Hand-over after the visit to the toy importer

They want a remote-control toy tarantula for pranks. It should run across a living-room floor with its eight legs moving and look alive from two metres: hard, dark, hairy body and glowing red eyes. They plan 200,000 a year.

What they need:

- It must slip under furniture: at most 130 mm wide, 115 mm long and 35 mm high. Mass at most 35 g.
- At least 0.3 m/s forwards on tile, laminate or wood. It must also back up, steer and turn on the spot.
- Edges and tile joints up to 1 mm must not stop it. These floors carry dust and hair.
- The rating for the pack is fixed: 3.7 V, 0.4 W running, 0.55 h on a charge.
- Their handset exists. It sends 38 kHz infrared and should work from any side at 4 m, held about 1 m above the floor.
- The handset also charges the toy at 5 V through a lead with a keyed two-pin plug, 1.25 mm pitch. Children push that plug with up to 30 N. The toy must not run while it charges.
- Children will grab the legs while it runs. That must not break the drive.
- It will hit walls at full speed, and it will fall off tables, say 0.7 m. They would like it to survive both.

The handset is not part of our work. Everything else about the toy is open, including how it moves, what it is made of and who makes it.

---

**Rolling, with legs for show**

The first question is whether the legs carry the toy. At 0.3 m/s with a 10 mm stride they would have to step 30 times a second, and eight load-bearing hips would have to fit under a 35 mm roof. I let hidden wheels do the travelling and let the legs only flap.

Turning on the spot needs two driven wheels that can run opposite ways. One motor with a trick steering wheel would only give curves. The drive wheels stand 23 mm apart under the abdomen, and a third support sits 45 mm ahead under the head. A fixed front wheel would have to skid sideways in a spin. It carries about 0.13 N, so at a friction of 0.3 that takes 0.13 × 0.3 × 45 = 1.8 mN·m. The tyres, with 0.175 N on them and a friction of 0.7, give 0.175 × 0.7 × 11.5 = 1.4 mN·m. So the front wheel is a castor, 8.4 mm across with 2.5 mm of trail.

The body is two domes, a head 25.6 mm wide and an abdomen 35 mm wide with its top at 30 mm, split on a level seam 13 mm above the floor.

**Gears inside a belly 1.5 mm off the floor**

The 6 × 12 mm coreless motors turn at about 15,000 rpm under load. Three 9:27 stages give 27:1, so the wheels turn at 555 rpm. With 14 mm wheels that is 0.41 m/s. Each wheel is rated at 1.5 mN·m, with 6 at stall. One tyre carries 0.09 N and slips at 0.09 × 0.7 × 7 = 0.4 mN·m, so on a floor the tyre gives way before the motor stalls.

The wheel size comes from the gears. At module 0.3 the output gear has a tip radius of 4.23 mm. On a 12 mm wheel its teeth would run 1.8 mm above the floor, and the belly's outside is at 1.5, which leaves no room for a closed floor. The 14 mm wheel lifts the teeth to 2.8. A recess then gives them 0.35 mm of air and leaves about 0.8 mm of plastic.

Motors end to end would take 2 × 16 = 32 mm, all the width inside the abdomen. I lay them across the body one behind the other, 7.2 mm apart and facing opposite ways. Both pinions then mesh with gears on one shared pin, at the same 5.4 mm centres as the other stages.

At stall a tooth of the last stage carries 6 / 4.05 = 1.5 N. With a 1.1 mm face and a form factor of 0.3 that is 1.5 / (1.1 × 0.3 × 0.3) = 15 MPa, a third of the 45 or so at which damp PA6 yields. Pinions and output gears are acetal and the compound gears PA6. The middle mesh is therefore PA6 on PA6 and relies on its grease.

Each axle is 1.5 mm steel with a 1.9 mm body. Gear and hub press up to its shoulders, and it runs in two moulded seats. Each tyre has a well of its own, walled off from the gears, because it brings up dust and hair.

**Legs that can be grabbed**

Eight separate hinges would need eight links. Instead, the four legs of a side are one moulding, in polyester elastomer, on a 3.8 mm root bar that rocks in two seats. An eccentric on the output gear, 0.5 mm off centre, lifts the tail of a lever by 1 mm. The lever's nose presses a ball-ended arm of the bar and swings the legs up by 6.3 degrees. The widest foot, 51 mm out from the bar, rises 51 × sin 6.3° = 5.6 mm, nine times a second.

The legs' own weight brings them back, so a leg that meets something simply lifts off the lever. At the motor's top speed the beat is 11 a second, and following it takes 0.055 × (2π × 11)² = 260 rad/s². I estimate that the legs fall at 325, a thin margin to be tested.

If a hand holds the legs down, the lever has to bend. Taken as a PA6 beam 1.1 × 2 mm, its depth at the root, its tail needs about 3 × 2,500 × 0.73 / 15.4³ = 1.5 N for 1 mm. On a 0.5 mm throw that is 0.75 mN·m, half the rated torque. The controller cuts off only a motor that draws over 0.09 A for a second. Held legs add about 0.15 × 0.75 / 6 = 0.02 A, so the lever keeps flexing until they are let go.

**Charge, signal and wires**

The rating asks for 0.4 × 0.55 = 0.22 Wh, or 59 mAh at 3.7 V. Three AAA cells alone would weigh about 35 g. A 70 mAh lithium polymer cell weighs 2.2 g and lies in the head, ahead of the motors. A changeover switch joins it either to the drive or to the charger, so the toy cannot run on charge. The charging socket lies flush in the belly. Its ears sit on the pocket's rim against the plug's pull. Two fingers of the gearbox cover take the push on 0.8 × 1.4 mm of each ear, at 30 / 2.24 = 13 MPa.

The infrared receiver stands on the board above the motors, with its lens top at 25.2 mm. Under the crest of the abdomen it would need a light guide nearly 5 mm long. On the rear slope, at y = 40.4, the skin is only 1.3 mm above the lens, so the window goes there. The price is that the abdomen hides it from dead ahead below about 12 degrees. A handset 1 m up and 4 m away stands at 14.

The leads are 32 AWG, in harnesses with keyed plugs, so no lead is soldered at assembly. Eleven of them pass through the waist above the cover, clear of gears and levers.

**Moulds, and an assembly that goes straight down**

At 200,000 a year every plastic piece is injection-moulded, and the tyre is pressed in natural rubber. The shells, palps and cover are ABS, and the legs are a hard polyester elastomer. I keep every shaft seat open upward, so that the belly plate draws without slides. The shells' walls are 1.2 mm, and ribs have 0.6 degrees of draft. The axles and the castor's pins are headed from wire.

1. Switch and socket go into the belly plate, then the axles with their wheels, the second gears, the first gears, the legs and the levers.
2. The cover goes on, holds the shafts down and takes two screws. A saddle on the first gear pin sets the motors' mesh, and a key 50 mm ahead sets the cover straight.
3. The motors, with pinions on, are glued into the cradle from above. The castor comes from below and its pin from above.
4. Board, cell and palps follow, then the upper shell with its eyes and window, and four screws from below.

For service the same four screws open the toy. A loop in the eyes' leads lets the shell be lifted and the cell unplugged.

**Against the hand-over note**

- Size: met. It is 117 mm wide with the legs raised, 101 long and 30 high, against 130, 115 and 35.
- Looks: not shown. The shells are dark brown with hair ridges 0.13 mm high, and the eyes are red lamps. If a sample doesn't look hairy at two metres, the ridges must grow.
- Mass: met on estimate at 31 g of the 35 allowed, to be weighed.
- Speed: met on paper forwards, 0.41 m/s at the rated voltage against 0.3. In reverse the castor trails the driven wheels and the toy tends to curl, so it backs up at half speed. That is to be tested; if it still curls, the controller must slow it further.
- Steering and turning on the spot: to be tested. The layout allows both as long as the castor is greased.
- Edges of 1 mm: to be tested. The belly clears 1.5 mm. The lowest feet are drawn 2 mm up, and I expect about 1 after play and sag. In the elastomer that the fall calls for they hang slightly lower than in ABS, and may catch. Both leg mouldings therefore need their lowest feet drawn higher.
- Dust and hair: to be tested. The drive wheels are walled off, but the castor's well is open and nothing is sealed. Should hair bind the castor, its hub needs guards.
- 3.7 V, 0.4 W, 0.55 h: met on paper. 0.259 Wh at 0.4 W gives 0.65 h; the draw is to be measured.
- Infrared at 4 m: to be tested. A handset held much below 1 m has to rely on reflected light from dead ahead.
- Charging: the interlock is met by the switch. The plug's push is to be tested: the socket's ears take it at 13 MPa, but the cover's thin deck has to pass it on to the upper shell, and its bending beside the windows has to be worked out first. Sockets of this kind are rated for few matings, so this one may wear out first. The importer has to say whether their plug is of the PicoBlade 51021 kind that it is drawn for, and a longer-lived socket has to be found to suit.
- Held legs: to be tested. By calculation the lever bends at half the rated torque. Its root then sees 1.5 × 15.4 / 0.73 = 32 MPa nine times a second, and its fatigue is still to be calculated.
- Walls: to be tested. A hit at 0.41 m/s brings ½ × 0.031 × 0.41² = 2.6 mJ, which I expect legs and palps to take by bending.
- Fall from 0.7 m: to be tested. That is 0.21 J, eighty times the wall's. At 2.7 N on the widest foot the leg's root already sees 2.7 × 49 / 5.0 = 26 MPa. ABS yields at about 40, so a landing on one toe would snap it and leave a child with a sharp stump and a loose piece, and thicker legs would look wrong. Both leg mouldings are therefore a hard polyester elastomer, 72 Shore D, which folds instead of snapping. At about 20 MPa the 3.7 mm root bends with 20 × 3.7³ / 6 = 170 N·mm, so a fold of 0.21 / 0.17 = 1.2 radians takes up the whole fall. Spread over 6 mm, that stretches its skin by 1.2 × 1.85 / 6 = 37%, and such grades stretch by over 200% before they tear. Drop tests from 0.7 m and runs over 1 mm edges have to confirm the grade, as legs softer than ABS may sag towards the floor and flap less. The palps are still ABS and reach as far forward as the front feet, so a fall on the nose may snap one and leave the same sharp stump and loose piece. Unless the drop tests clear them, they need the elastomer too.

design.py (build123d, millimetres) builds the pieces and their assembly, and ends with product, the parts list, where each made piece names the folder of its shop programs. Its other words: bodies: what moves as one, the first standing still; joins: how the copies of a body hold; joints: a tree, each at 0 in the pose drawn; stops: copies that meet at the end of a range; couples: gears, screws, belts and cables; followers: pushed along until they touch; rolls: how it runs on the floor; cables: drawn only; order: each copy with the way it comes from, and how far; show: about six seconds of the product at work; along: threaded on before the wire is fixed; yearly: how many are made in a year; spec: the ratings, loads, sizes and flows of such a product; turn: leaves its place by turning; drives: what moves each axis. Part 1 of 2:

FILE: design.py
"""Remote-controlled toy tarantula: two motors drive two hidden wheels, a castor carries the head, and an eccentric on each axle flaps the legs of its side.
The spider faces -y; its left side is +x. The handset, a controller in its own case, is left out."""

import functools
import math

from build123d import *


SIDES = (1, -1)  # left, right
UP, DOWN = (Align.CENTER, Align.CENTER, Align.MIN), (Align.CENTER, Align.CENTER, Align.MAX)

# ---- Mouldings
WALL = 1.2
DRAFT = 0.6  # degrees, on ribs and bosses
SEAM_DRAFT = 2  # degrees, where the shells meet
PLAY = 0.1  # around bought parts
RUN = 0.05  # in the bores and seats that set a mesh or a swivel
FIT = 0.2  # of one moulding in another
END_PLAY = 0.2  # beside what turns
LEAD_IN = 0.3  # at seats, pockets and bores

# ---- Body. Rows: y, half width at the seam, top, bottom. Fullness above and below the seam: 2 is an ellipse.
SEAM = 13
HEAD = (((-33.5, 0, SEAM, SEAM), (-30, 7.8, 21.4, 9.6), (-23, 11.7, 24.8, 6.2), (-13, 12.8, 24.8, 3.6), (-3, 11.9, 23.5, 2.8), (5, 9.3, 21, 3.8), (12, 0, SEAM, SEAM)), (2.3, 2.7))
ABDOMEN = (((3.5, 0, SEAM, SEAM), (11, 11.5, 24.1, 4.6), (19, 16, 28.9, 2.1), (28, 17.5, 30, 1.5), (37, 16, 28.1, 2.7), (44, 11.6, 23.8, 5.6), (49.5, 0, SEAM, SEAM)), (2, 2.5))
DOMES = (HEAD, ABDOMEN)
LIP_STEP, LIP_HEIGHT = 0.6, 0.8
HAIR_LENGTH, HAIR_WIDTH, HAIR_HEIGHT, HAIR_ROOT = 4.8, 1, 0.13, 0.3
HAIR_PITCH, HAIR_SPACING, HAIR_LOWEST = 5.2, 1.4, 16.9  # along a lane, between lanes, lowest z
HAIR_DRAFT, HAIR_FADE = 3, 0.35  # degrees to the pull; share of its height that a ridge keeps where the skin is upright
EYE_Y, EYE_ANGLE = -28.3, 46  # on the head; the angle rises from the seam
LED_D, LED_LENGTH, LED_FLANGE_D, LED_FLANGE, LED_SEAT = 3, 2.9, 3.8, 1, 1.55  # 3 mm lamp; its flange seats this far under the skin
LED_LEAD, LED_LEAD_LENGTH, LED_LEAD_PITCH = 0.5, 1.5, 2.54
WINDOW_Y, WINDOW_D, WINDOW_RISE, WINDOW_SKIRT_D, WINDOW_SKIRT = 40.4, 3.8, 1.4, 6, 0.5  # a dome on a low skirt
WINDOW_SEAT, WINDOW_SLOPE, LENS_GAP = 0.3, 55, 0.3  # its facet under the skin; its steepest side, in degrees; air round the receiver's lens

# ---- Legs of the left side: hip, knee, ankle, toe. The feet stand 2 over the floor, the front one 9; play and their weight let them down by about 1.
BAR_X, BAR_Z, BAR_D = 7, 11.5, 3.8  # the plain root bar rocks about this line
LEGS = (
    ((12.7, -19.5, BAR_Z), (19, -26.5, 24), (40.5, -45.5, 11.8), (46, -50.5, 11)),
    ((13, -11.3, BAR_Z), (22, -12.4, 21.7), (51, -15.5, 4.6), (58, -16.3, 3.7)),
    ((12.7, -4.3, BAR_Z), (21.5, -0.5, 21.5), (49, 9.7, 4.5), (55.5, 12.2, 3.6)),
    ((11, 2.2, BAR_Z), (16.5, 9.7, 19.7), (44, 25, 4.8), (50, 28.4, 3.8)),
)
STUB_D, THIGH_D, FOOT_D = 3.7, (4.1, 3.7), 4.3
SHIN = ((0, 4), (0.32, 4.1), (0.325, 3.6), (0.67, 4), (0.675, 3.4), (0.8, 3.5), (1, 2.9))  # share of its length, diameter
NOTCH_WIDTH, NOTCH_SILL, NOTCH_TOP, NOTCH_R = 5, 9.3, 16.2, 1
NOTCH_LEAN = (-0.8, 0, 0, 0.8)  # the first and last are widened toward the side that their thighs lean to
SEATS_Y = [(LEGS[k][0][1] + LEGS[k + 1][0][1]) / 2 for k in (0, 2)]
ARM_Y, ARM_D, BALL_D, BALL_FLAT = LEGS[3][0][1], (3.6, 2.8), 3.2, 0.9  # the arm that the lever presses; its flat end takes the gate
BAR_CHEEK_X, BAR_STOP = BAR_X - BAR_D / 2 - 1.1, 2  # inner face of its seats; how far the ribs at its ends reach outward from its axis

# ---- Palps (root, knee, tip) and jaws, one moulding
PALP = ((6.5, -27.3, 13.6), (15, -39.3, 17.4), (7.6, -49.4, 10.1))
PALP_ARM = ((0, 4.1), (0.55, 4.2), (0.56, 3.6), (1, 3.4))
PALP_HAND = ((0, 3.8), (0.5, 4), (0.51, 3.4), (1, 3.3))
JAW_AT, JAW_D, JAW_TOP, JAW_FANG, JAW_LEAN = (3.3, -33.8, 15.2), 6.3, 3.5, 5.4, 12
NOSE_Y, NOSE_R = -22.5, 11.2  # the jaws' backs clear the head on this circle
TONGUE_WIDTH, TONGUE_THICK, TONGUE_TAIL, WEB_WIDTH, WEB_LENGTH, WEB_THICK = 6.4, 3, 8.2, 3.7, 3.4, 2

# ---- Gear train, 27:1. Every gear ends in a smooth hub, which meets its post while the teeth are still clear
MODULE, PINION_TEETH, GEAR_TEETH, SHIFT, BACKLASH, PRESSURE_ANGLE = 0.3, 9, 27, 0.4, 0.06, 20
CENTRES = MODULE * (PINION_TEETH + GEAR_TEETH) / 2
STAGE = GEAR_TEETH / PINION_TEETH
TIP_R, TIP_GAP = MODULE * (GEAR_TEETH / 2 + 1 - SHIFT), 0.35
GEAR_FACE, COMPOUND_LENGTH, THRUST_D, THRUST, SPIGOT_D, SPIGOT = 1.1, 5, 3.4, 0.3, 2, 0.2
SECOND_RISE, FIRST_RISE = 12, 50  # degrees from shaft to shaft
MOTOR_D, MOTOR_LENGTH, MOTOR_PITCH = 6, 12, 7.2
MOTOR_SHAFT_D, MOTOR_SHAFT_OUT, MOTOR_NOSE_D, MOTOR_NOSE, MOTOR_CAP = 0.8, 4, 2.2, 0.5, 0.4
MOTOR_KNURL_D, MOTOR_KNURL, MOTOR_RIDGES = 0.88, 3, 8
MOTOR_RPM, MOTOR_TOP_RPM, MOTOR_OHMS = 15000, 17800, 27  # on the floor; without load on a full cell
PINION_LENGTH, PINION_BORE = MOTOR_SHAFT_OUT - MOTOR_NOSE - END_PLAY, 0.79  # a flat ram presses it on until it meets the shaft's end
PIN_D, LEVER_PIN, SECOND_PIN, FIRST_PIN = 1, 10, 16, 20  # ISO 2338
AXLE_D, AXLE_BODY_D, AXLE_END, AXLE_LENGTH, PRESS = 1.5, 1.9, 4, 13.6, 0.05  # gear and hub are pressed home against its body
ECCENTRIC_D, THROW, OUTPUT_HUB_D, SHIELD_D, SHIELD = 4, 0.5, 2.6, 6.4, 0.25  # the shield keeps the lever off the teeth
DIMPLE_D, DIMPLE, COMPOUND_GATE_R, OUTPUT_GATE_R = 1.4, 0.3, 2.5, 2  # each gear's pin gate is sunk in its web, where its stub meets nothing

# ---- Wheels
TRACK, AXLE_Y, WHEEL_D, WHEEL_WIDTH = 23, 26, 14, 3  # the track leaves room for the walls of the wells
HUB_D, HUB_RIM, HUB_WEB, HUB_BOSS_D, HUB_RIB, HUB_RIB_WIDTH = 11, 1, 1.2, 3.4, 0.35, 1
TYRE_R, TYRE_STRETCH, WHEEL_GAP = 0.8, 0.4, 0.6
WELL_WALL, WELL_Y = 0.9, (17, 34.5)  # each wheel runs in a well of its own, shut off from the gears; its outer ends

CASTOR_Y, CASTOR_TRAIL, CASTOR_TURN = -18.6, 2.5, 55
FRONT_D, FRONT_WIDTH, FRONT_R, FRONT_RIM, FRONT_WEB = 8.4, 2.8, 1.1, 1.4, 1.4
FRONT_BOSS_D, FRONT_LENGTH = 3.3, 3.2
CHEEK, CHEEK_R, CROWN_R, CROWN_Z, CROWN_TOP = 1, 1.7, 1.7, 8.7, 10.8
FORK_GAP = FRONT_LENGTH + 2 * END_PLAY
FORK_WIDTH = FORK_GAP + 2 * CHEEK
SWIVEL_D, SWIVEL_Z, SWIVEL_BOSS_D, SWIVEL_RIB_Z = 2.7, 11, 4.6, 11.6  # the fork's collar bears on the cover's boss
RIVET_D, RIVET_TIP_D, RIVET_HEAD_D, RIVET_HEAD, RIVET_Z = 1.5, 1.1, 2.4, 0.5, 14.1  # one shouldered pin for wheel and swivel
RIVET_SHOULDER, RIVET_PRESS, RIVET_CHAMFER = FORK_WIDTH - CHEEK, 0.02, 0.15  # it is pressed in until its shoulder seats in the fork
CASTOR_WELL = ((7.3, 0), (7.2, 5.6), (5, 8.8))  # radius and height of the room that the wheel sweeps

# ---- Shafts as (y, z), and where things lie along them
AXLE = (AXLE_Y, WHEEL_D / 2)
SECOND = (AXLE[0] + CENTRES * math.cos(math.radians(SECOND_RISE)), AXLE[1] + CENTRES * math.sin(math.radians(SECOND_RISE)))
FIRST = (SECOND[0] + CENTRES * math.cos(math.radians(FIRST_RISE)), SECOND[1] + CENTRES * math.sin(math.radians(FIRST_RISE)))
MOTOR_Z = FIRST[1] + math.sqrt(CENTRES**2 - (MOTOR_PITCH / 2) ** 2)
MOTOR = {side: (FIRST[0] - side * MOTOR_PITCH / 2, MOTOR_Z) for side in SIDES}
MIDDLE_POST = 1  # half the thickness of the posts on the centre line
SECOND_X = MIDDLE_POST + END_PLAY  # inner end of the second gear and of the output gear
SIDE_POST_X = SECOND_X + COMPOUND_LENGTH + END_PLAY
FIRST_X = 3.3
WELL_X = FIRST_X + COMPOUND_LENGTH + END_PLAY  # the wall between gears and wheel
PINION_X = MOTOR_LENGTH / 2 + MOTOR_NOSE + END_PLAY
AXLE_STOP_X = PLAY + AXLE_LENGTH + END_PLAY
OUTPUT_LENGTH = PLAY + AXLE_END - SECOND_X
HUB_IN = PLAY + AXLE_LENGTH - AXLE_END
HUB_OUT = TRACK - HUB_IN

# ---- Rocker lever. The legs' weight keeps its tail on the eccentric: they fall at 325 rad/s2, and the motor's top speed asks for 260.
# Its arms taper, so that it springs (under 4 N at the ball) when a hand holds the legs
PIVOT = (10.6, 10)
LEVER_X, LEVER_THICK, LEVER_HUB_D, LEVER_HUB = 2, 1.1, 3, 3.8
LEVER_NOSE, LEVER_DEPTH, TAIL_DEPTH, TAIL_PAST = 2.2, 1.3, (2, 1), 1.4
TAIL_DROP = PIVOT[1] - (AXLE[1] - THROW + ECCENTRIC_D / 2)  # of its underside, which lies level with the legs down
LEVER_SWING = math.degrees(math.asin((THROW + ECCENTRIC_D / 2 + TAIL_DROP) / math.dist(PIVOT, AXLE)) - math.atan2(PIVOT[1] - AXLE[1], AXLE[0] - PIVOT[0]))
LEG_SWING = math.degrees(math.asin((PIVOT[0] - ARM_Y) * math.tan(math.radians(LEVER_SWING)) / (BAR_X - LEVER_X)))

# ---- Screws, tapping 1.7 x 6
SCREW_D, SCREW_LENGTH, SCREW_HEAD_D, SCREW_HEAD = 1.7, 6, 3.2, 1.4
PILOT_D, PILOT_DEPTH, CLEAR_D, BOSS_D = 1.35, 5.8, 1.9, 3.6
WELL_D, TOWER_D, TOWER_FLOOR = 3.7, 5.7, 1
FRONT_SCREW, SHOULDER_SCREW, TAIL_SCREW, COVER_SCREW = (0, -28), (9, 14.3), (0, 45.7), (5.4, 19.5)
CASE_SCREWS = [FRONT_SCREW, *((side * SHOULDER_SCREW[0], SHOULDER_SCREW[1]) for side in SIDES), TAIL_SCREW]
COVER_SCREWS = [(side * COVER_SCREW[0], COVER_SCREW[1]) for side in SIDES]

# ---- Gearbox cover
DECK_Z = 13.6
DECK_TOP = DECK_Z + WALL
CRADLE_WALL, CRADLE_LENGTH, CRADLE_TOP = 1, 5.6, 18.4  # the motors drop in from above
CRADLE_Y = (MOTOR[1][0] - MOTOR_D / 2 - CRADLE_WALL, MOTOR[-1][0] + MOTOR_D / 2 + CRADLE_WALL)
STOP, STOP_LIP = 0.9, 0.9  # a stop at each end of a motor
DECK = ((7.8, -23), (7.8, 1), (5.4, 6.5), (5.4, 15.5), (7.8, 18), (WELL_X + WELL_WALL, 18), (WELL_X + WELL_WALL, CRADLE_Y[0] + STOP))  # left edge
DECK_WINDOWS = ((6.6, -2, -0.3), (5.8, -3.4, -0.8), (6.6, 0.6, 6.6))  # width, from y, to y: for the switch's plug, for its leads between the socket's fingers, and for the levers
EAR_X, EAR_WIDTH = 9, 2
FINGER, SADDLE_Z = 2, 11.6
HOOD_Z, HOOD_R, HOOD_X = SEAM + PLAY, WHEEL_D / 2 + WHEEL_GAP, (TRACK + WHEEL_WIDTH) / 2 + WHEEL_GAP  # the lid of a wheel's well, and the room in its hood
SPINE_X, SPINE, SPINE_TOP, TAB_WIDTH = 2.1, 1.2, 18, 6.4  # ribs and a tail tab take the wheels' load to the shells

# ---- Electrics
CELL_Y, CELL_SIZE, CELL_R, TAPE_SIZE, CELL_GAP, CELL_RIB = -11.3, (12, 20, 5), 1.5, (9, 17, 0.8), 0.4, 2
TAPE_Y = -12.3  # the tape also covers the head of the castor's pin
SWITCH_Y, SWITCH_Z, SWITCH_SIZE, SWITCH_LEVER, SWITCH_TRAVEL = -7.2, 4.6, (8.5, 3.7, 3.5), (2, 1.5, 3), 2
SWITCH_PIN, SWITCH_PIN_PITCH = (0.6, 0.4, 3.2), 2.5
SOCKET_Y, SOCKET_Z, SOCKET_SIZE, SOCKET_MOUTH = -2.5, 2.8, (4.3, 3.2, 4.7), (3.3, 2.2, 3.4)  # its whole face lies bare and flush with the belly
SOCKET_PIN, SOCKET_PIN_PITCH, SOCKET_TAIL, SOCKET_KEY = 0.35, 1.25, 2, 1  # mates with a two-pin 1.25 mm plug of the PicoBlade 51021 kind
SOCKET_EARS = (7.6, 2.2, 1.5)  # they lie on its pocket's rim, and take the plug's pull
SOCKET_FINGER_X, SOCKET_FINGER_Y = (3, 4), (SOCKET_Y - 1, SOCKET_Y + 0.4)  # from, to; two fingers of the cover stand on the ears, and take the plug's push
POCKET_WALL, POCKET_TOP = 1, SOCKET_Z + SOCKET_SIZE[2] - SOCKET_EARS[2]  # the pockets of switch and socket share a wall, and so a rim
BOARD_Z, BOARD_THICK = 20.4, 0.8
BOARD_TOP = BOARD_Z + BOARD_THICK
BOARD_EDGE = ((9, 17), (10, 18), (10, 37.5), (5, 43))  # left half
BOARD_HALF, BOARD_FRONT, BOARD_END = BOARD_EDGE[1][0], BOARD_EDGE[0][1], BOARD_EDGE[-1][1]
BOARD_SCREW, KEY_WIDTH, KEY_DEPTH = (0, 24), 1.2, 0.8
RECEIVER_SIZE, RECEIVER_LEAD, RECEIVER_LEAD_PITCH, LENS_D, LENS_OFF, LENS_TOP = (4, 5, 2.3), (7, 0.5, 0.4), 2.54, 3, 1, 4  # its lens stands in the window
LENS = (0, WINDOW_Y, BOARD_TOP + LENS_TOP - LENS_D / 2)
# Keyed side-entry connectors, JST SUR, 0.8 mm pitch; no two harnesses that reach the same socket have the same number of ways
WAY_PITCH, HEADER_ENDS, HEADER_DEPTH, HEADER_HEIGHT, HEADER_INSET = 0.8, 2.2, 2.7, 1.75, 2.2
PLUG_ENDS, PLUG_NOSE, PLUG_HEIGHT, PLUG_GRIP, PLUG_KEY, PLUG_PRESS = 1, 1.9, 1.1, 1.2, 0.3, 0.04
HEADERS = {  # ways, x, y, turn; the mouth faces the board's edge
    "cell": (3, -4, BOARD_FRONT + HEADER_INSET, 0),
    "switch": (5, 3.3, BOARD_FRONT + HEADER_INSET, 0),
    "eye": (4, HEADER_INSET - BOARD_HALF, 25.2, -90),
    "left motor": (2, HEADER_INSET - BOARD_HALF, 33.6, -90),
    "right motor": (2, BOARD_HALF - HEADER_INSET, 33.6, 90),
}
WIRE_D, WIRE_LANE, MOTOR_LEAD_PITCH = 0.4, 0.5, 1.6  # 32 AWG
GUIDE_Y, GUIDE_X, GUIDE, GUIDE_Z = (-14, -9), 1.2, 0.8, 21.6  # two ribs under the head's roof hold the eyes' leads

# Pins lie size for size in their seats. Axles and root bars lie where their load takes them, with their up-and-down play on the other side.
# Bearing posts of the belly plate: shaft, its diameter, from x, to x, half the shaft's length where the seat is blind, play beside it
POSTS = (
    (AXLE, AXLE_D, -MIDDLE_POST, MIDDLE_POST, None, RUN),
    (SECOND, PIN_D, -MIDDLE_POST, MIDDLE_POST, None, 0),
    (SECOND, PIN_D, SIDE_POST_X, SIDE_POST_X + MIDDLE_POST, None, 0),
    (FIRST, PIN_D, FIRST_X - END_PLAY - WALL, FIRST_X - END_PLAY, None, 0),
    (PIVOT, PIN_D, LEVER_X + LEVER_HUB / 2 + END_PLAY, LEVER_PIN / 2 + 1, LEVER_PIN / 2, 0),
)
POST_CHEEK = 0.9  # beside a seat
# Fingers of the cover that close the seats: shaft, its diameter, from x, to x, width, play over it
FINGERS = (
    (AXLE, AXLE_D, -0.8, 0.8, FINGER, FIT),
    (AXLE, AXLE_BODY_D, WELL_X, WELL_X + WELL_WALL, AXLE_BODY_D - FIT, 0),
    (SECOND, PIN_D, -0.8, 0.8, FINGER, 0),
    (PIVOT, PIN_D, LEVER_X + LEVER_HUB / 2 + END_PLAY, LEVER_PIN / 2, FINGER, 0),
)


# ---------------------------------------------------------------- the skin
def girth(rows, y, wall=0):
    """Half width, height over the seam and depth under it at y; with wall, those of the room inside."""
    if wall:
        steps = [math.pi * k / 16 for k in range(17)]
        return [min(girth(rows, y + wall * math.cos(t))[i] - wall * math.sin(t) for t in steps) for i in range(3)]
    shares = [math.prod((y - other[0]) / (row[0] - other[0]) for other in rows if other is not row) for row in rows]
    squares = [(half**2, (top - SEAM) ** 2, (SEAM - bottom) ** 2) for _, half, top, bottom in rows]
    return [math.sqrt(max(sum(share * square[i] for share, square in zip(shares, squares)), 0)) for i in range(3)]


def station(rows, turn, wall=0):
    """The y that lies turn degrees from the front pole toward the rear one."""
    front, back = rows[0][0] + wall, rows[-1][0] - wall
    return front + (back - front) * (1 - math.cos(math.radians(turn))) / 2


def rim(half, high, fullness, angle):
    """x and height on a cross section, angle degrees round from the left seam."""
    c, s = math.cos(math.radians(angle)), abs(math.sin(math.radians(angle)))
    r = (abs(c) ** fullness + s**fullness) ** (-1 / fullness)
    return (half - high * r * s * math.tan(math.radians(SEAM_DRAFT))) * r * c, high * r * s


def skin_point(dome, y, angle):
    rows, fullness = dome
    x, rise = rim(*girth(rows, y)[:2], fullness[0], angle)
    return Vector(x, y, SEAM + rise)


def skin_plane(dome, y, angle):
    """Tangent to the upper skin: x runs toward the tail, z points out."""
    along = skin_point(dome, y + 0.05, angle) - skin_point(dome, y - 0.05, angle)
    around = skin_point(dome, y, angle + 1) - skin_point(dome, y, angle - 1)
    return Plane(skin_point(dome, y, angle), x_dir=along, z_dir=along.cross(around))


@functools.cache
def half_dome(dome, way, wall=0, past=0):
    """What lies above (way = 1) or below (-1) the seam, wall inside the skin, and reaching past the seam by past."""
    rows, fullness = dome
    level, sections = SEAM - way * past, []
    for turn in (3, *range(9, 172, 9), 177):
        y = station(rows, turn, wall)
        half, top, bottom = girth(rows, y, wall)
        high = (top if way > 0 else bottom) + past * math.sin(math.radians(turn)) ** 0.25
        points = [Vector(x, y, level + way * rise) for x, rise in (rim(half, high, fullness[way < 0], angle) for angle in range(0, 181, 15))]
        sections.append(Wire([Edge.make_spline(points, parameters=list(range(len(points)))), Edge.make_line(points[-1], points[0])]))
    return Solid.make_loft(sections)


@functools.cache
def half_body(way, wall=0, past=0):
    with BuildPart() as body:
        add([half_dome(dome, way, wall, past) for dome in DOMES])
    return body.part


def seam_prism(wall, low, high):
    """The outline of the seam, wall inside the skin, between two heights."""
    with BuildPart() as prism:
        for dome in DOMES:
            flat = half_dome(dome, 1, wall).faces().filter_by(Plane.XY)[0]
            extrude(Pos(0, 0, low - SEAM) * flat, amount=high - low, dir=(0, 0, 1))
    return prism.part


def eye_plane(side):
    return skin_plane(HEAD, EYE_Y, 90 - side * (90 - EYE_ANGLE))


def window_plane():
    return skin_plane(ABDOMEN, WINDOW_Y, 90)


def hair_planes():
    """Staggered strokes in lanes from nose to tail; every other lane ends where the lanes crowd."""
    bare = [(eye_plane(side).origin, LED_D + 0.6) for side in SIDES] + [(window_plane().origin, WINDOW_SKIRT_D - 1)]
    bare += [(Vector(side * x, y, z), JAW_D - 0.8) for side in SIDES for x, y, z in (JAW_AT, PALP[0])]
    planes = []
    for dome, other in (DOMES, DOMES[::-1]):
        rows = dome[0]
        widest = max(row[1] for row in rows)
        lanes = round(math.pi * widest / HAIR_SPACING)
        for lane in range(1, lanes):
            angle = 180 * lane / lanes
            run, last = HAIR_PITCH * (lane * 0.38 % 1), skin_point(dome, station(rows, 20), angle)
            for turn in range(21, 160):
                y = station(rows, turn)
                point = skin_point(dome, y, angle)
                run, last = run + (point - last).length, point
                if run < HAIR_PITCH:
                    continue
                run = -0.4 * (len(planes) % 3)
                half = girth(rows, y)[0]
                crowded = lane % 2 and half < 0.7 * widest
                in_waist = any(other[0][0][0] < y + dy < other[0][-1][0] and girth(other[0], y + dy)[0] > girth(rows, y + dy)[0] - 0.5 for dy in (-1.5, 1.5))
                if point.Z > HAIR_LOWEST and not crowded and not in_waist and all((point - at).length > r for at, r in bare):
                    planes.append(skin_plane(dome, y, angle))
    return planes


def hair(plane):
    """One ridge. Its crest is drawn down along the pull into the skin, so that no flank of it is an undercut."""
    high = HAIR_HEIGHT * min(1, HAIR_FADE + plane.z_dir.Z)
    crest = [plane.from_local_coords((end * 0.28 * HAIR_LENGTH, 0, high)) for end in SIDES]
    root = [plane.from_local_coords((end * HAIR_LENGTH / 2, side * HAIR_WIDTH / 2, -HAIR_ROOT)) for end in SIDES for side in SIDES]
    down = Vector(plane.z_dir.X, plane.z_dir.Y).normalized() * math.tan(math.radians(HAIR_DRAFT)) - Vector(0, 0, 1)
    with BuildPart() as ridge:
        ConvexPolyhedron([*crest, *root, *(point - down * ((high + HAIR_ROOT) / down.dot(plane.z_dir)) for point in crest)])
    return ridge.part


# ---------------------------------------------------------------- features of mouldings
def taper(foot, tip):
    return abs(tip - foot) * math.tan(math.radians(DRAFT))


def rib(x0, x1, y0, y1, foot, tip):
    """A drafted block or pocket from height foot to height tip, where its sizes hold."""
    with BuildPart() as block:
        with BuildSketch(Plane(((x0 + x1) / 2, (y0 + y1) / 2, foot), x_dir=(1, 0, 0), z_dir=(0, 0, tip - foot))):
            Rectangle(abs(x1 - x0) + 2 * taper(foot, tip), abs(y1 - y0) + 2 * taper(foot, tip))
        extrude(amount=abs(tip - foot), taper=DRAFT)
    return block.part


def boss(at, d, foot, tip):
    """A drafted post or hole, d across at its tip."""
    with BuildPart() as post:
        with Locations(Plane((*at, foot), z_dir=(0, 0, tip - foot))):
            Cone(d / 2 + taper(foot, tip), d / 2, abs(tip - foot), align=(Align.CENTER, Align.CENTER, Align.MIN))
    return post.part


def pilot(at, mouth, end):
    """A drafted pilot hole with a lead-in, which has its size where the screw grips. It starts just outside its boss."""
    with BuildPart() as hole:
        add(boss(at, PILOT_D - 2 * (taper(mouth, end) - taper(0, SCREW_LENGTH / 2)), mouth, end))
        with Locations(Plane((*at, mouth), z_dir=(0, 0, end - mouth))):
            Cone(PILOT_D / 2 + LEAD_IN + PLAY, PILOT_D / 2, LEAD_IN + PLAY, align=(Align.CENTER, Align.CENTER, Align.MIN))
    return hole.part


def funnel(wide, long, y, top):
    """The lead-in of a pocket on the centre line."""
    with BuildPart() as mouth:
        with BuildSketch(Plane((0, y, top + PLAY), x_dir=(1, 0, 0), z_dir=(0, 0, -1))):
            Rectangle(wide + 2 * (LEAD_IN + PLAY), long + 2 * (LEAD_IN + PLAY))
        extrude(amount=LEAD_IN + 2 * PLAY, taper=45)
    return mouth.part


def seat(start, end, width, corner, depth, reach, way=1, mouth=None):
    """A drafted U along the line from start to end: its floor lies depth off the line, and it opens up (way = 1) or down.
    It has a lead-in at its mouth, if the height of that is given."""
    along = Vector(end) - Vector(start)
    flare = taper(-depth, reach)
    with BuildPart() as slot:
        with BuildSketch(Plane(start, x_dir=Vector(0, 0, way).cross(along), z_dir=along)) as section:
            Polygon((-width / 2, -depth), (width / 2, -depth), (width / 2 + flare, reach), (-width / 2 - flare, reach), align=None)
            fillet(section.vertices().group_by(Axis.Y)[0], corner)
            if mouth:
                low, high, wide = mouth - LEAD_IN, mouth + PLAY, width / 2 + LEAD_IN + PLAY
                Polygon((-width / 2, low), (width / 2, low), (wide, high), (-wide, high), align=None)
        extrude(amount=along.length)
    return slot.part


def shaft_seat(start, end, d, beside, under=0, top=None):
    """A seat that opens at height top, or else just under the top of its shaft."""
    mouth = top - start[2] if top else seat_top(0, d)
    return seat(start, end, d + beside, 0.45 * d, d / 2 + under, mouth + d / 2, mouth=mouth)


def drum(shaft, r, x0, x1):
    """A cylinder about a cross shaft."""
    with BuildPart() as part:
        with Locations(Plane(((x0 + x1) / 2, *shaft), x_dir=(0, -1, 0), z_dir=(1, 0, 0))):
            Cylinder(r, abs(x1 - x0))
    return part.part


def key_block(half, y0, y1, foot, tip):
    """A block across the centre line that goes down between two posts, with a lead-in at each end."""
    with BuildPart() as block:
        add(rib(-half, half, y0, y1, foot, tip))
        chamfer(block.edges().group_by(Axis.Z)[0].filter_by(Axis.Y), LEAD_IN)
    return block.part


def seat_top(z, d):
    return z + d / 2 - PLAY


def both_sides(x0, x1):
    """A span of x, and its mirror image if it lies off the centre line."""
    return [(x0, x1)] if x0 == -x1 else [(x0, x1), (-x0, -x1)]


def leg_notches(level, way):
    """Openings for the legs, from level toward the seam."""
    return [
        seat((side * (BAR_X + 1), y + lean / 2, level), (side * (x + STUB_D), y + lean / 2, level), NOTCH_WIDTH + abs(lean), NOTCH_R, 0, abs(SEAM - level) + 2, way)
        for side in SIDES
        for ((x, y, _), *_), lean in zip(LEGS, NOTCH_LEAN)
    ]


def palp_line(side):
    return [Vector(side * x, y, z) for x, y, z in PALP]


def limb(start, end, stations, round_start=True, round_end=False):
    """A round limb through stations (share of its length, diameter)."""
    along = Vector(end) - Vector(start)
    line = [(share * along.length, d / 2) for share, d in stations]
    (x0, r0), (x1, r1) = line[0], line[-1]
    first, last = (x0 - r0 * round_start, 0), (x1 + r1 * round_end, 0)
    plane = Plane(start, x_dir=along, z_dir=along.cross(Vector(0, 0, -1)).rotate(Axis((0, 0, 0), along), 160))
    with BuildPart() as part:
        with BuildSketch(plane):
            with BuildLine():
                RadiusArc(first, line[0], r0) if round_start else Line(first, line[0])
                Polyline(*line)
                RadiusArc(line[-1], last, r1) if round_end else Line(line[-1], last)
                Line(last, first)
            make_face()
        revolve(axis=Axis(start, along))
    return part.part


def egg(centre, along, d, back, front):
    """An egg d across, reaching back behind its centre and front ahead of it."""
    along = Vector(along).normalized()
    with BuildPart() as part:
        with BuildSketch(Plane(centre, x_dir=along, z_dir=along.cross(Vector(0.1, 1, 0.3)))):
            with BuildLine():
                Bezier((-back, 0), (-back, 0.27 * d), (-0.55 * back, d / 2), (0, d / 2))
                Bezier((0, d / 2), (0.42 * front, d / 2), (front, 0.22 * d), (front, 0))
                Line((front, 0), (-back, 0))
            make_face()
        revolve(axis=Axis(centre, along))
    return part.part


# ---------------------------------------------------------------- shells
@functools.cache
def make_upper_shell():
    roof = 32  # above the whole shell
    with BuildPart() as room:
        add(half_body(1, WALL, 0.5))
        # screw bosses, each tied to the wall
        add([boss(at, BOSS_D, roof, SEAM - 1) for at in CASE_SCREWS], mode=Mode.SUBTRACT)
        add(rib(-0.5, 0.5, TAIL_SCREW[1], ABDOMEN[0][-1][0], roof, SEAM + 1.5), mode=Mode.SUBTRACT)
        add(rib(-TAB_WIDTH / 2, TAB_WIDTH / 2, TAIL_SCREW[1] - 1.1, TAIL_SCREW[1] - 0.1, roof, DECK_TOP), mode=Mode.SUBTRACT)  # holds the cover's tab down
        add(rib(-0.5, 0.5, HEAD[0][0][0], FRONT_SCREW[1], roof, SEAM + TONGUE_THICK), mode=Mode.SUBTRACT)  # holds the palps' tongue down
        for side in SIDES:
            x, y = SHOULDER_SCREW
            add(rib(side * x, side * (x + TOWER_D), y - 0.5, y + 0.5, roof, SEAM + 1.5), mode=Mode.SUBTRACT)
            # ribs that hold the cover's ears down
            add([rib(side * (EAR_X - 1), side * (EAR_X + TOWER_D), y - 0.5, y + 0.5, roof, DECK_TOP) for y in SEATS_Y], mode=Mode.SUBTRACT)
            add(rib(side * GUIDE_X, side * (GUIDE_X + GUIDE), *GUIDE_Y, roof, GUIDE_Z), mode=Mode.SUBTRACT)
        with Locations(*[eye_plane(side).offset(-LED_SEAT) for side in SIDES]):  # flat seats for the lamps
            Cylinder(1.5 * LED_FLANGE_D, 3, align=(Align.CENTER, Align.CENTER, Align.MIN), mode=Mode.SUBTRACT)
    with BuildPart() as shell:
        add(half_body(1))
        add(room.part, mode=Mode.SUBTRACT)
        add([hair(plane) for plane in hair_planes()])
        add(seam_prism(LIP_STEP, SEAM - 1, SEAM + LIP_HEIGHT + PLAY) - [boss(at, BOSS_D + 0.5, roof, SEAM - 2) for at in CASE_SCREWS], mode=Mode.SUBTRACT)
        add([pilot(at, SEAM - PLAY, roof) & half_body(1, WALL, 0.5) for at in CASE_SCREWS], mode=Mode.SUBTRACT)  # cored up to the wall, against sink marks
        add(leg_notches(NOTCH_TOP, -1), mode=Mode.SUBTRACT)
        add(mouth_notches(), mode=Mode.SUBTRACT)
        with Locations(*[eye_plane(side) for side in SIDES]):
            Cylinder((LED_D + PLAY) / 2, 2 * LED_SEAT + 1, mode=Mode.SUBTRACT)
        add([eye_relief(side) for side in SIDES], mode=Mode.SUBTRACT)
        add(window_plug(FIT), mode=Mode.SUBTRACT)
        with Locations(window_plane().offset(-WINDOW_SEAT)):  # facet under the window's skirt
            Cone(WINDOW_SKIRT_D / 2 + PLAY, WINDOW_SKIRT_D / 2 + PLAY + 2 * WINDOW_SEAT, WINDOW_SEAT + PLAY, align=(Align.CENTER, Align.CENTER, Align.MIN), mode=Mode.SUBTRACT)
    return shell.part


def palp_notches(way):
    width = PALP_ARM[1][1] + 2 * PLAY
    return [seat(root - (knee - root) * 0.1, root + (knee - root) * 0.45, width, 0.47 * width, width / 2, width, way) for root, knee, _ in map(palp_line, SIDES)]


def mouth_notches():
    """Openings in the upper shell for the palps and for the jaws' tongue."""
    top = SEAM + TONGUE_THICK + PLAY
    return [*palp_notches(-1), seat((0, FRONT_SCREW[1] - BOSS_D / 2 - 0.5, top), (0, JAW_AT[1] - 1, top), TONGUE_WIDTH + 2 * PLAY, 0.1, 0, 2 * TONGUE_THICK, -1)]


def eye_section(side):
    """The upright plane through an eye's axis: x points out of the head, y up."""
    plane = eye_plane(side)
    out = Vector(plane.z_dir.X, plane.z_dir.Y)
    return Plane(plane.origin, x_dir=out, z_dir=out.cross(Vector(0, 0, 1)))


def eye_relief(side):
    """Opens the inner side of a slanted eye seat downward, so that it draws without a side core"""
    rise = eye_plane(side).z_dir.Z
    inward = Vector(-math.sqrt(1 - rise * rise), -rise)
    near, far = inward * END_PLAY, inward * (LED_SEAT + END_PLAY)
    with BuildPart() as relief:
        with BuildSketch(eye_section(side)):
            Polygon(near, far, (far.X, -LED_D - PLAY), (near.X, -LED_D - PLAY), align=None)
        extrude(amount=(LED_D + 2 * PLAY) / 2, both=True)
    return relief.part


def window_plug(play=0):
    """The window's upright stem, or with play its hole."""
    at = window_plane().origin
    return boss((at.X, at.Y), WINDOW_D + play - 0.1, at.Z - WINDOW_D, at.Z + WINDOW_D)


def belly_openings():
    """Slots for the drive wheels, whose tyres grow on their hubs, and for the switch's lever."""
    with BuildPart() as openings:
        with BuildSketch():
            with Locations(*[(side * TRACK / 2, AXLE_Y) for side in SIDES]):
                RectangleRounded(WHEEL_WIDTH + 2 * (WHEEL_GAP - 1.5 * PLAY), WHEEL_D + TYRE_STRETCH + WHEEL_GAP, 0.8)
            with Locations((0, SWITCH_Y)):
                RectangleRounded(SWITCH_LEVER[0] + SWITCH_TRAVEL + 1, SWITCH_LEVER[1] + 1, 0.4)
        extrude(amount=BAR_Z - 2)
    return openings.part


def castor_well():
    with BuildPart() as well:
        with BuildSketch(Plane.XZ.offset(-CASTOR_Y)):
            Polygon((0, 0), *CASTOR_WELL, (0, CASTOR_WELL[-1][1]), align=None)
        revolve(axis=Axis((0, CASTOR_Y, 0), (0, 0, 1)))
    return well.part


@functools.cache
def make_belly_plate():
    # for the switch and the charging socket: y, floor, size
    pockets = ((SWITCH_Y, SWITCH_Z, SWITCH_SIZE), (SOCKET_Y, SOCKET_Z - WALL, SOCKET_SIZE))
    bar_ends = (LEGS[0][0][1] - BAR_D / 2 - END_PLAY - WALL, ARM_Y + BAR_D / 2 + END_PLAY)
    with BuildPart() as room:
        add(half_body(-1, WALL, LIP_HEIGHT + END_PLAY))
        # a recess in the floor under each output gear
        add([drum(AXLE, TIP_R + TIP_GAP, side * (PLAY + AXLE_END - GEAR_FACE - 2 * END_PLAY), side * (PLAY + AXLE_END + 2 * END_PLAY)) for side in SIDES])
        add([boss(at, TOWER_D, 0, SEAM) for at in CASE_SCREWS], mode=Mode.SUBTRACT)
        add([boss(at, BOSS_D, 0, DECK_Z) for at in COVER_SCREWS], mode=Mode.SUBTRACT)
        for (y, z), d, x0, x1, _, beside in POSTS:
            half = (d + beside) / 2 + POST_CHEEK
            add([rib(*span, y - half, y + half, 0, seat_top(z, d)) for span in both_sides(x0, x1)], mode=Mode.SUBTRACT)
        for side in SIDES:
            # the second pin's side post is cut back round the first gear
            add(drum(FIRST, TIP_R + TIP_GAP, side * (SIDE_POST_X - LEAD_IN), side * (SIDE_POST_X + MIDDLE_POST + LEAD_IN)))
            # the wheel's well: a side wall, which also bears the axle and the first pin, and two walls out to the shell
            add(rib(side * WELL_X, side * (WELL_X + WELL_WALL), WELL_Y[0] - LEAD_IN, WELL_Y[1], 0, SEAM), mode=Mode.SUBTRACT)
            add([rib(side * WELL_X, side * 2 * WELL_X + side, y, y + WELL_WALL, 0, SEAM) for y in (WELL_Y[0], WELL_Y[1] - WELL_WALL)], mode=Mode.SUBTRACT)
            add(rib(side * WELL_X, side * (FIRST_PIN / 2 + END_PLAY + POST_CHEEK), WELL_Y[1] - WELL_WALL, FIRST[0] + PIN_D / 2 + POST_CHEEK, 0, SEAM), mode=Mode.SUBTRACT)
            # stop for the axle's end; cross ribs and end stops for the legs' root bar
            add(rib(side * AXLE_STOP_X, side * (AXLE_STOP_X + 2 * WALL), AXLE_Y - HUB_BOSS_D / 2, AXLE_Y + HUB_BOSS_D / 2, 0, AXLE[1] + AXLE_D), mode=Mode.SUBTRACT)
            add([rib(side * BAR_CHEEK_X, side * 2 * BAR_X, y - 0.5, y + 0.5, 0, seat_top(BAR_Z, BAR_D)) for y in SEATS_Y], mode=Mode.SUBTRACT)
            add([rib(side * (BAR_X - BAR_STOP / 2), side * (BAR_X + BAR_STOP), y, y + WALL, 0, BAR_Z + BAR_STOP / 2) for y in bar_ends], mode=Mode.SUBTRACT)
        for y, _, (wide, long, _) in pockets:
            grow = PLAY + POCKET_WALL
            add(rib(-wide / 2 - grow, wide / 2 + grow, y - long / 2 - grow, y + long / 2 + grow, 0, POCKET_TOP), mode=Mode.SUBTRACT)
    with BuildPart() as belly:
        add(half_body(-1))
        add(seam_prism(LIP_STEP + PLAY, SEAM, SEAM + LIP_HEIGHT))
        add(room.part, mode=Mode.SUBTRACT)
        with Locations((0, HEAD[0][0][0], SEAM)):  # no lip under the palps and jaws
            Box(4 * BAR_X, 2 * (PALP[0][1] + WEB_WIDTH / 2 - HEAD[0][0][0]), 2, align=(Align.CENTER, Align.CENTER, Align.MIN), mode=Mode.SUBTRACT)
        add([boss(at, WELL_D, 0, SEAM - TOWER_FLOOR) for at in CASE_SCREWS], mode=Mode.SUBTRACT)
        with Locations(*[(*at, SEAM) for at in CASE_SCREWS]):
            Cylinder(CLEAR_D / 2, 4 * TOWER_FLOOR, mode=Mode.SUBTRACT)
        add([pilot(at, DECK_Z + PLAY, DECK_Z - PILOT_DEPTH - 2) for at in COVER_SCREWS], mode=Mode.SUBTRACT)
        for (y, z), d, x0, x1, blind, beside in POSTS:
            add([shaft_seat((a, y, z), (b, y, z), d, beside) for a, b in both_sides(x0 - END_PLAY, blind + END_PLAY if blind else x1 + END_PLAY)], mode=Mode.SUBTRACT)
        for side in SIDES:
            add(shaft_seat((side * (WELL_X - END_PLAY), *AXLE), (side * HUB_IN, *AXLE), AXLE_BODY_D, RUN, FIT, SEAM), mode=Mode.SUBTRACT)
            add(shaft_seat((side * (WELL_X - END_PLAY), *FIRST), (side * (FIRST_PIN / 2 + END_PLAY), *FIRST), PIN_D, 0, 0, SEAM), mode=Mode.SUBTRACT)
            add(shaft_seat((side * HUB_OUT, *AXLE), (side * AXLE_STOP_X, *AXLE), AXLE_D, 2 * END_PLAY, PLAY), mode=Mode.SUBTRACT)  # room for the axle's end
            # the lever presses the bar down into its rear seat, and so up in its front one
            add([shaft_seat((side * BAR_X, y - 1, BAR_Z), (side * BAR_X, y + 1, BAR_Z), BAR_D, FIT, under) for y, under in zip(SEATS_Y, (FIT, 0))], mode=Mode.SUBTRACT)
        add([rib(-wide / 2 - PLAY, wide / 2 + PLAY, y - long / 2 - PLAY, y + long / 2 + PLAY, POCKET_TOP + 1, z) for y, z, (wide, long, _) in pockets], mode=Mode.SUBTRACT)
        add([funnel(wide + 2 * PLAY, long + 2 * PLAY, y, POCKET_TOP) for y, _, (wide, long, _) in pockets], mode=Mode.SUBTRACT)
        add([belly_openings(), castor_well()], mode=Mode.SUBTRACT)
        add(leg_notches(NOTCH_SILL, 1) + palp_notches(1), mode=Mode.SUBTRACT)
    return belly.part


def make_receiver_window():
    """A dome on a skirt, which gathers light from all round; its stem leads it down to the receiver's lens, which it cups."""
    plane, slope = window_plane(), math.radians(WINDOW_SLOPE)
    ball = ((WINDOW_D / 2) ** 2 + WINDOW_RISE**2) / (2 * WINDOW_RISE)
    brow = [(ball * math.sin(turn), WINDOW_RISE - ball * (1 - math.cos(turn))) for turn in (0, slope / 2, slope)]
    foot = WINDOW_SKIRT - WINDOW_SEAT + PLAY
    skirt = [(brow[2][0] + (brow[2][1] - foot) / math.tan(slope), foot), (WINDOW_SKIRT_D / 2 - WINDOW_SKIRT / math.tan(slope), foot - PLAY), (WINDOW_SKIRT_D / 2, -WINDOW_SEAT)]
    with BuildPart() as stem:
        add(window_plug())
        split(bisect_by=plane.offset(-WINDOW_SEAT + PLAY), keep=Keep.BOTTOM)
        split(bisect_by=Plane.XY.offset(LENS[2] + 0.35 * LENS_D), keep=Keep.TOP)
    with BuildPart() as window:
        with BuildSketch(Plane(plane.origin, x_dir=(1, 0, 0), z_dir=Vector(1, 0, 0).cross(plane.z_dir))):
            with BuildLine():
                ThreePointArc(*brow)
                Polyline(brow[2], *skirt, (0, -WINDOW_SEAT), brow[0])
            make_face()
        revolve(axis=Axis(plane.origin, plane.z_dir))
        add(stem.part)
        with Locations(LENS):
            Sphere(LENS_D / 2 + LENS_GAP, rotation=(0, 90, 0), mode=Mode.SUBTRACT)
    return window.part


# ---------------------------------------------------------------- legs, palps and jaws
@functools.cache
def make_left_legs():
    with BuildPart() as legs:
        with Locations((LEVER_X, ARM_Y, BAR_Z)):  # ball
            Sphere(BALL_D / 2, rotation=(0, 90, 0))
        split(bisect_by=Plane.YZ.offset(LEVER_X - BALL_FLAT))
        add(limb((BAR_X, ARM_Y, BAR_Z), (LEVER_X, ARM_Y, BAR_Z), ((0, ARM_D[0]), (1, ARM_D[1])), round_start=False))
        add(limb((BAR_X, LEGS[0][0][1], BAR_Z), (BAR_X, ARM_Y, BAR_Z), ((0, BAR_D), (1, BAR_D)), round_end=True))
        for hip, knee, ankle, toe in LEGS:
            foot = Vector(toe) - Vector(ankle)
            add(limb((BAR_X, hip[1], BAR_Z), hip, ((0, STUB_D), (1, STUB_D)), round_start=False))
            add(limb(hip, knee, ((0, THIGH_D[0]), (1, THIGH_D[1]))))
            add(limb(knee, ankle, SHIN))
            add(egg(Vector(ankle) + foot * 0.35, foot, FOOT_D, 0.62 * foot.length, 0.65 * foot.length))
    return legs.part


def make_right_legs():
    with BuildPart() as legs:
        add(make_left_legs())
        mirror(about=Plane.YZ, mode=Mode.REPLACE)
    return legs.part


@functools.cache
def make_palps():
    x, y, z = JAW_AT
    lean = math.radians(JAW_LEAN)
    with BuildPart() as jaws:
        add([egg((side * x, y, z), (-side * math.sin(lean), 0, -math.cos(lean)), JAW_D, JAW_TOP, JAW_FANG) for side in SIDES])
        for way in SIDES:  # drafted both ways from the parting
            add(boss((0, NOSE_Y), 2 * NOSE_R, z + way * JAW_D, z), mode=Mode.SUBTRACT)
    with BuildPart() as palps:
        with BuildSketch(Plane.XY.offset(SEAM)):  # a tongue with an eye for the front boss, thick enough to feed jaws and palps
            with Locations(FRONT_SCREW):
                RectangleRounded(TONGUE_TAIL, TONGUE_TAIL / 2, TONGUE_THICK / 2, align=(Align.CENTER, Align.MIN))
                Rectangle(TONGUE_WIDTH, FRONT_SCREW[1] - (NOSE_Y - NOSE_R - 0.5), align=(Align.CENTER, Align.MAX))
            with Locations((0, PALP[0][1])):
                Rectangle(2 * PALP[0][0] - 1, WEB_WIDTH - 1)
        extrude(amount=TONGUE_THICK)
        with BuildSketch(Plane.XY.offset(SEAM)):
            for root, knee, _ in map(palp_line, SIDES):
                with Locations(Location((root.X, root.Y), math.degrees(math.atan2(knee.Y - root.Y, knee.X - root.X)))):
                    Rectangle(WEB_LENGTH, WEB_WIDTH, align=(Align.MIN, Align.CENTER))
        extrude(amount=WEB_THICK)
        add(boss(FRONT_SCREW, BOSS_D + FIT, SEAM + 2 * TONGUE_THICK, SEAM - 1), mode=Mode.SUBTRACT)
        add(jaws.part)
        for root, knee, tip in map(palp_line, SIDES):
            add(limb(root, knee, PALP_ARM))
            add(limb(knee, tip, PALP_HAND, round_end=True))
    return palps.part

# ---------------------------------------------------------------- gearbox
@functools.cache
def make_gearbox_cover():
    front, back = CRADLE_Y
    end, stop_x = MOTOR_LENGTH / 2 + PLAY, MOTOR_LENGTH / 2 + PLAY + STOP
    cell_x, cell_y = CELL_SIZE[0] / 2 + CELL_GAP, CELL_SIZE[1] / 2 + CELL_GAP
    with BuildPart() as cover:
        with BuildSketch(Plane.XY.offset(DECK_Z)):
            Polygon(*DECK, *((-x, y) for x, y in DECK[::-1]), align=None)
            with Locations(*[(0, y) for y in SEATS_Y]):
                RectangleRounded(2 * EAR_X, EAR_WIDTH, 0.4)
            for window, y0, y1 in DECK_WINDOWS:
                with Locations((0, (y0 + y1) / 2)):
                    RectangleRounded(window, y1 - y0, 0.5, mode=Mode.SUBTRACT)
        extrude(amount=WALL)
        add([well_lid(side) for side in SIDES])
        # twin cradle for the motors, between two cross walls with a stop at each end; the front stops also carry the board
        add([drum(at, MOTOR_D / 2 + CRADLE_WALL - PLAY, -CRADLE_LENGTH / 2, CRADLE_LENGTH / 2) for at in MOTOR.values()])
        add(rib(-CRADLE_LENGTH / 2, CRADLE_LENGTH / 2, front + PLAY, back - PLAY, DECK_Z, CRADLE_TOP))
        for y, way, top in ((front, 1, BOARD_Z), (back, -1, CRADLE_TOP)):
            add(rib(-stop_x, stop_x, y, y + way * (CRADLE_WALL - 1.5 * PLAY), DECK_Z, CRADLE_TOP))
            add([rib(side * end, side * stop_x, y, y + way * (CRADLE_WALL + STOP_LIP), DECK_Z, top) for side in SIDES])
        with Locations((0, FIRST[0], CRADLE_TOP)):
            Box(CRADLE_LENGTH + 1, back - front, MOTOR_D, align=(Align.CENTER, Align.CENTER, Align.MIN), mode=Mode.SUBTRACT)
        # ribs from the screws to the cradle; the tab lies between the shells at the tail screw
        add([rib(side * SPINE_X - SPINE / 2, side * SPINE_X + SPINE / 2, COVER_SCREW[1] - LEAD_IN, front + LEAD_IN, DECK_Z + END_PLAY, SPINE_TOP) for side in SIDES])
        with BuildSketch(Plane.XY.offset(SEAM)):
            with Locations(TAIL_SCREW):
                Rectangle(TAB_WIDTH, TAIL_SCREW[1] - back + CRADLE_WALL / 2, align=(Align.CENTER, Align.MAX))
                Circle(BOSS_D / 2 + FIT, mode=Mode.SUBTRACT)
        extrude(amount=DECK_TOP - SEAM)
        # ribbed boss that the castor swivels in
        add(boss((0, CASTOR_Y), SWIVEL_BOSS_D, DECK_Z + END_PLAY, SWIVEL_Z))
        add(rib(-SWIVEL_BOSS_D, SWIVEL_BOSS_D, CASTOR_Y - 0.5, CASTOR_Y + 0.5, DECK_Z + END_PLAY, SWIVEL_RIB_Z))
        add(rib(-0.5, 0.5, CASTOR_Y, CELL_Y, DECK_Z + END_PLAY, SWIVEL_RIB_Z))
        with Locations((0, CASTOR_Y, DECK_TOP)):
            CounterBoreHole((RIVET_D + RUN) / 2, RIVET_HEAD_D / 2 + END_PLAY, DECK_TOP - RIVET_Z + END_PLAY)
        with Locations(*[(*at, DECK_Z) for at in COVER_SCREWS]):
            Cylinder(CLEAR_D / 2, 4 * WALL, mode=Mode.SUBTRACT)
        # The cover is located at both ends, 50 apart. A saddle sits on the first pin, between its posts, and so sets the motors' mesh;
        # a key goes down between the root bars' front seats
        add(key_block(FIRST_X - END_PLAY - WALL - RUN, FIRST[0] - PIN_D / 2 - POST_CHEEK, FIRST[0] + PIN_D / 2 + POST_CHEEK, DECK_Z + END_PLAY, SADDLE_Z))
        add(seat((-FIRST_X, *FIRST), (FIRST_X, *FIRST), PIN_D, 0.45 * PIN_D, PIN_D / 2, PIN_D, -1, FIRST[1] - SADDLE_Z), mode=Mode.SUBTRACT)
        add(key_block(BAR_CHEEK_X - RUN, SEATS_Y[0] - 0.5, SEATS_Y[0] + 0.5, DECK_Z + END_PLAY, SADDLE_Z))
        # fingers over the shafts, the root bars, the switch and the socket
        for (y, z), d, x0, x1, width, over in FINGERS:
            add([rib(*span, y - width / 2, y + width / 2, DECK_TOP - END_PLAY, z + d / 2 + over) for span in both_sides(x0, x1)])
        for side in SIDES:
            add(rib(side * (BAR_X - 1), side * (BAR_X + 1), SEATS_Y[0] - 0.5, SEATS_Y[0] + 0.5, DECK_Z + END_PLAY, BAR_Z + BAR_D / 2))
            add(rib(side * (SWITCH_SIZE[0] / 2 - 1), side * SWITCH_SIZE[0] / 2, SWITCH_Y - FINGER / 2, SWITCH_Y + FINGER / 2, DECK_Z + END_PLAY, SWITCH_Z + SWITCH_SIZE[2]))
            add(rib(*(side * x for x in SOCKET_FINGER_X), *SOCKET_FINGER_Y, DECK_Z + END_PLAY, SOCKET_Z + SOCKET_SIZE[2]))
        # ribs round the cell
        for side in SIDES:
            add(rib(side * cell_x, side * (cell_x + WALL), CELL_Y - cell_y / 1.5, CELL_Y + cell_y / 1.5, DECK_Z + END_PLAY, DECK_TOP + CELL_RIB))
        add(rib(-cell_x / 2, cell_x / 2, CELL_Y - cell_y - WALL, CELL_Y - cell_y, DECK_Z + END_PLAY, DECK_TOP + CELL_RIB))
        # post, rest and key for the board
        add(boss(BOARD_SCREW, BOSS_D, DECK_Z + END_PLAY, BOARD_Z))
        add(pilot(BOARD_SCREW, BOARD_Z + PLAY, BOARD_Z - PILOT_DEPTH), mode=Mode.SUBTRACT)
        add(rib(-KEY_WIDTH, KEY_WIDTH, BOARD_END - 1.5 * KEY_DEPTH, BOARD_END + LEAD_IN, DECK_Z + END_PLAY, BOARD_Z))
        add(rib(-KEY_WIDTH / 2, KEY_WIDTH / 2, BOARD_END - KEY_DEPTH + PLAY, BOARD_END + END_PLAY, BOARD_Z, BOARD_TOP))
        add([*map(motor_trough, SIDES), *map(hood_room, SIDES)], mode=Mode.SUBTRACT)
    return cover.part


def motor_trough(side):
    """One bed of the cradle, with a lead-in."""
    wide, reach = MOTOR_D + RUN, CRADLE_LENGTH / 2 + END_PLAY
    return seat((-reach, *MOTOR[side]), (reach, *MOTOR[side]), wide, 0.49 * wide, wide / 2, MOTOR_D / 2, mouth=CRADLE_TOP - MOTOR_Z)


def well_lid(side):
    """Shuts a wheel's well: a plate out to the belly's lip, with a hood over the tyre."""
    steps = [WELL_Y[0] + (WELL_Y[1] - WELL_Y[0]) * k / 4 for k in range(5)]
    edge = [(side * (girth(ABDOMEN[0], y, WALL)[0] - LEAD_IN), y) for y in steps]
    with BuildPart() as lid:
        add(drum(AXLE, HOOD_R + CRADLE_WALL, side * WELL_X, side * (HOOD_X + WELL_WALL)))
        split(bisect_by=Plane.XY.offset(HOOD_Z))
        with BuildSketch(Plane.XY.offset(HOOD_Z)):
            with BuildLine():
                Spline(*edge)
                Polyline(edge[-1], (side * WELL_X, WELL_Y[1]), (side * WELL_X, WELL_Y[0]), edge[0])
            make_face()
        extrude(amount=CRADLE_WALL, dir=(0, 0, 1))
    return lid.part


def hood_room(side):
    return drum(AXLE, HOOD_R, side * (WELL_X + WELL_WALL + PLAY), side * HOOD_X)


@functools.cache
def gear_outline(teeth):
    """Involute teeth, one of them on +x. Pinions are shifted out against undercut and topped; their gears are shifted in."""
    shift, addendum = (SHIFT, 0.9) if teeth == PINION_TEETH else (-SHIFT, 1)
    alpha, pitch = math.radians(PRESSURE_ANGLE), MODULE * teeth / 2
    base, root, tip = pitch * math.cos(alpha), pitch + MODULE * (shift - 1.25), pitch + MODULE * (shift + addendum)
    thick = MODULE * (math.pi / 2 + 2 * shift * math.tan(alpha)) - BACKLASH / 2

    def flank(r, tooth, hand):
        roll = math.acos(min(base / r, 1))
        angle = 2 * math.pi * tooth / teeth + hand * (thick / (2 * pitch) + math.tan(alpha) - alpha - math.tan(roll) + roll)
        return r * math.cos(angle), r * math.sin(angle)

    with BuildSketch() as outline:
        with BuildLine():
            for tooth in range(teeth):
                for hand in SIDES:
                    Line(flank(root, tooth, hand), flank(base, tooth, hand))
                    ThreePointArc(*(flank(r, tooth, hand) for r in (base, (base + tip) / 2, tip)))
                Line(flank(tip, tooth, -1), flank(tip, tooth, 1))
                Line(flank(root, tooth, 1), flank(root, tooth + 1, -1))
        make_face()
    return outline.sketch


def dimple(r, face):
    """The pocket for a gear's gate, r off its axis."""
    return boss((r, 0), DIMPLE_D, face + PLAY, face - DIMPLE)


def make_pinion():
    with BuildPart() as pinion:
        extrude(gear_outline(PINION_TEETH), amount=PINION_LENGTH)
        with Locations((0, 0, PINION_LENGTH)):
            Hole(PINION_BORE / 2)
        chamfer(pinion.edges().filter_by(GeomType.CIRCLE).sort_by(SortBy.LENGTH)[-2:], PLAY)
    return pinion.part


def make_compound_gear():
    disc = COMPOUND_LENGTH - THRUST - GEAR_FACE
    with BuildPart() as gear:
        Cylinder(SPIGOT_D / 2, SPIGOT, align=UP)
        extrude(Pos(0, 0, SPIGOT) * gear_outline(PINION_TEETH), amount=disc - SPIGOT)
        extrude(Pos(0, 0, disc) * gear_outline(GEAR_TEETH), amount=GEAR_FACE)
        with BuildSketch(Plane.XY.offset(disc + GEAR_FACE)):
            Circle(THRUST_D / 2)
        extrude(amount=THRUST)
        with Locations((0, 0, COMPOUND_LENGTH)):
            CounterSinkHole((PIN_D + RUN) / 2, PIN_D / 2 + 2.5 * PLAY, counter_sink_angle=90)
        add(dimple(COMPOUND_GATE_R, disc + GEAR_FACE), mode=Mode.SUBTRACT)
    return gear.part


def make_output_gear():
    disc = OUTPUT_LENGTH - GEAR_FACE
    with BuildPart() as gear:
        Cylinder(OUTPUT_HUB_D / 2, SPIGOT, align=UP)
        with Locations((THROW, 0, SPIGOT)):
            Cylinder(ECCENTRIC_D / 2, disc - SPIGOT, align=UP)
        with Locations((0, 0, disc)):
            Cylinder(SHIELD_D / 2, SHIELD, align=DOWN)
        extrude(Pos(0, 0, disc) * gear_outline(GEAR_TEETH), amount=GEAR_FACE)
        with Locations((0, 0, OUTPUT_LENGTH)):
            CounterSinkHole((AXLE_D - PRESS) / 2, (AXLE_D - PRESS) / 2 + PLAY, counter_sink_angle=90)
        add(dimple(OUTPUT_GATE_R, OUTPUT_LENGTH), mode=Mode.SUBTRACT)
    return gear.part


def make_rocker_lever():
    """About its pivot: x toward the tail, y up."""
    nose, pad, reach = ARM_Y - PIVOT[0], BAR_Z + BALL_D / 2 - PIVOT[1], AXLE[0] - PIVOT[0] + TAIL_PAST
    tip, heel, half = nose - LEVER_NOSE / 2, nose + LEVER_NOSE / 2, LEVER_HUB_D / 2 - END_PLAY
    with BuildPart() as lever:
        with BuildSketch():
            Polygon((0, -half), (0, half), (heel, pad + LEVER_DEPTH), (tip, pad + LEVER_DEPTH), (tip, pad), (heel, pad), (heel + pad / 3, 2 * pad / 3), align=None)
            Polygon((0, -half), (reach / 2, -TAIL_DROP), (reach, -TAIL_DROP), (reach, TAIL_DEPTH[1] - TAIL_DROP), (0, TAIL_DEPTH[0] - half), align=None)
        extrude(amount=LEVER_THICK / 2, both=True)
        Cylinder(LEVER_HUB_D / 2, LEVER_HUB)
        Hole((PIN_D + RUN) / 2)
        chamfer(lever.edges().filter_by(GeomType.CIRCLE).filter_by(lambda edge: edge.is_closed).group_by(SortBy.RADIUS)[0], LEAD_IN)
    return lever.part


def axle_profile():
    """Both ends are alike."""
    half = [(0, 0), (AXLE_D / 2 - LEAD_IN, 0), (AXLE_D / 2, LEAD_IN), (AXLE_D / 2, AXLE_END), (AXLE_BODY_D / 2, AXLE_END)]
    return half + [(r, AXLE_LENGTH - z) for r, z in half[::-1]]


def make_axle():  # the knurls under the gear and the hub are drawn plain
    with BuildPart() as axle:
        with BuildSketch(Plane.XZ):
            Polygon(*axle_profile(), align=None)
        revolve(axis=Axis.Z)
    return axle.part


# ---------------------------------------------------------------- wheels
def hub_rim(r):
    """The rim's outline, with the rib that keeps the tyre on."""
    half, rib_half = WHEEL_WIDTH / 2, HUB_RIB_WIDTH / 2
    return [(r, -half), (r, -rib_half - HUB_RIB), (r + HUB_RIB, -rib_half), (r + HUB_RIB, rib_half), (r, rib_half + HUB_RIB), (r, half)]
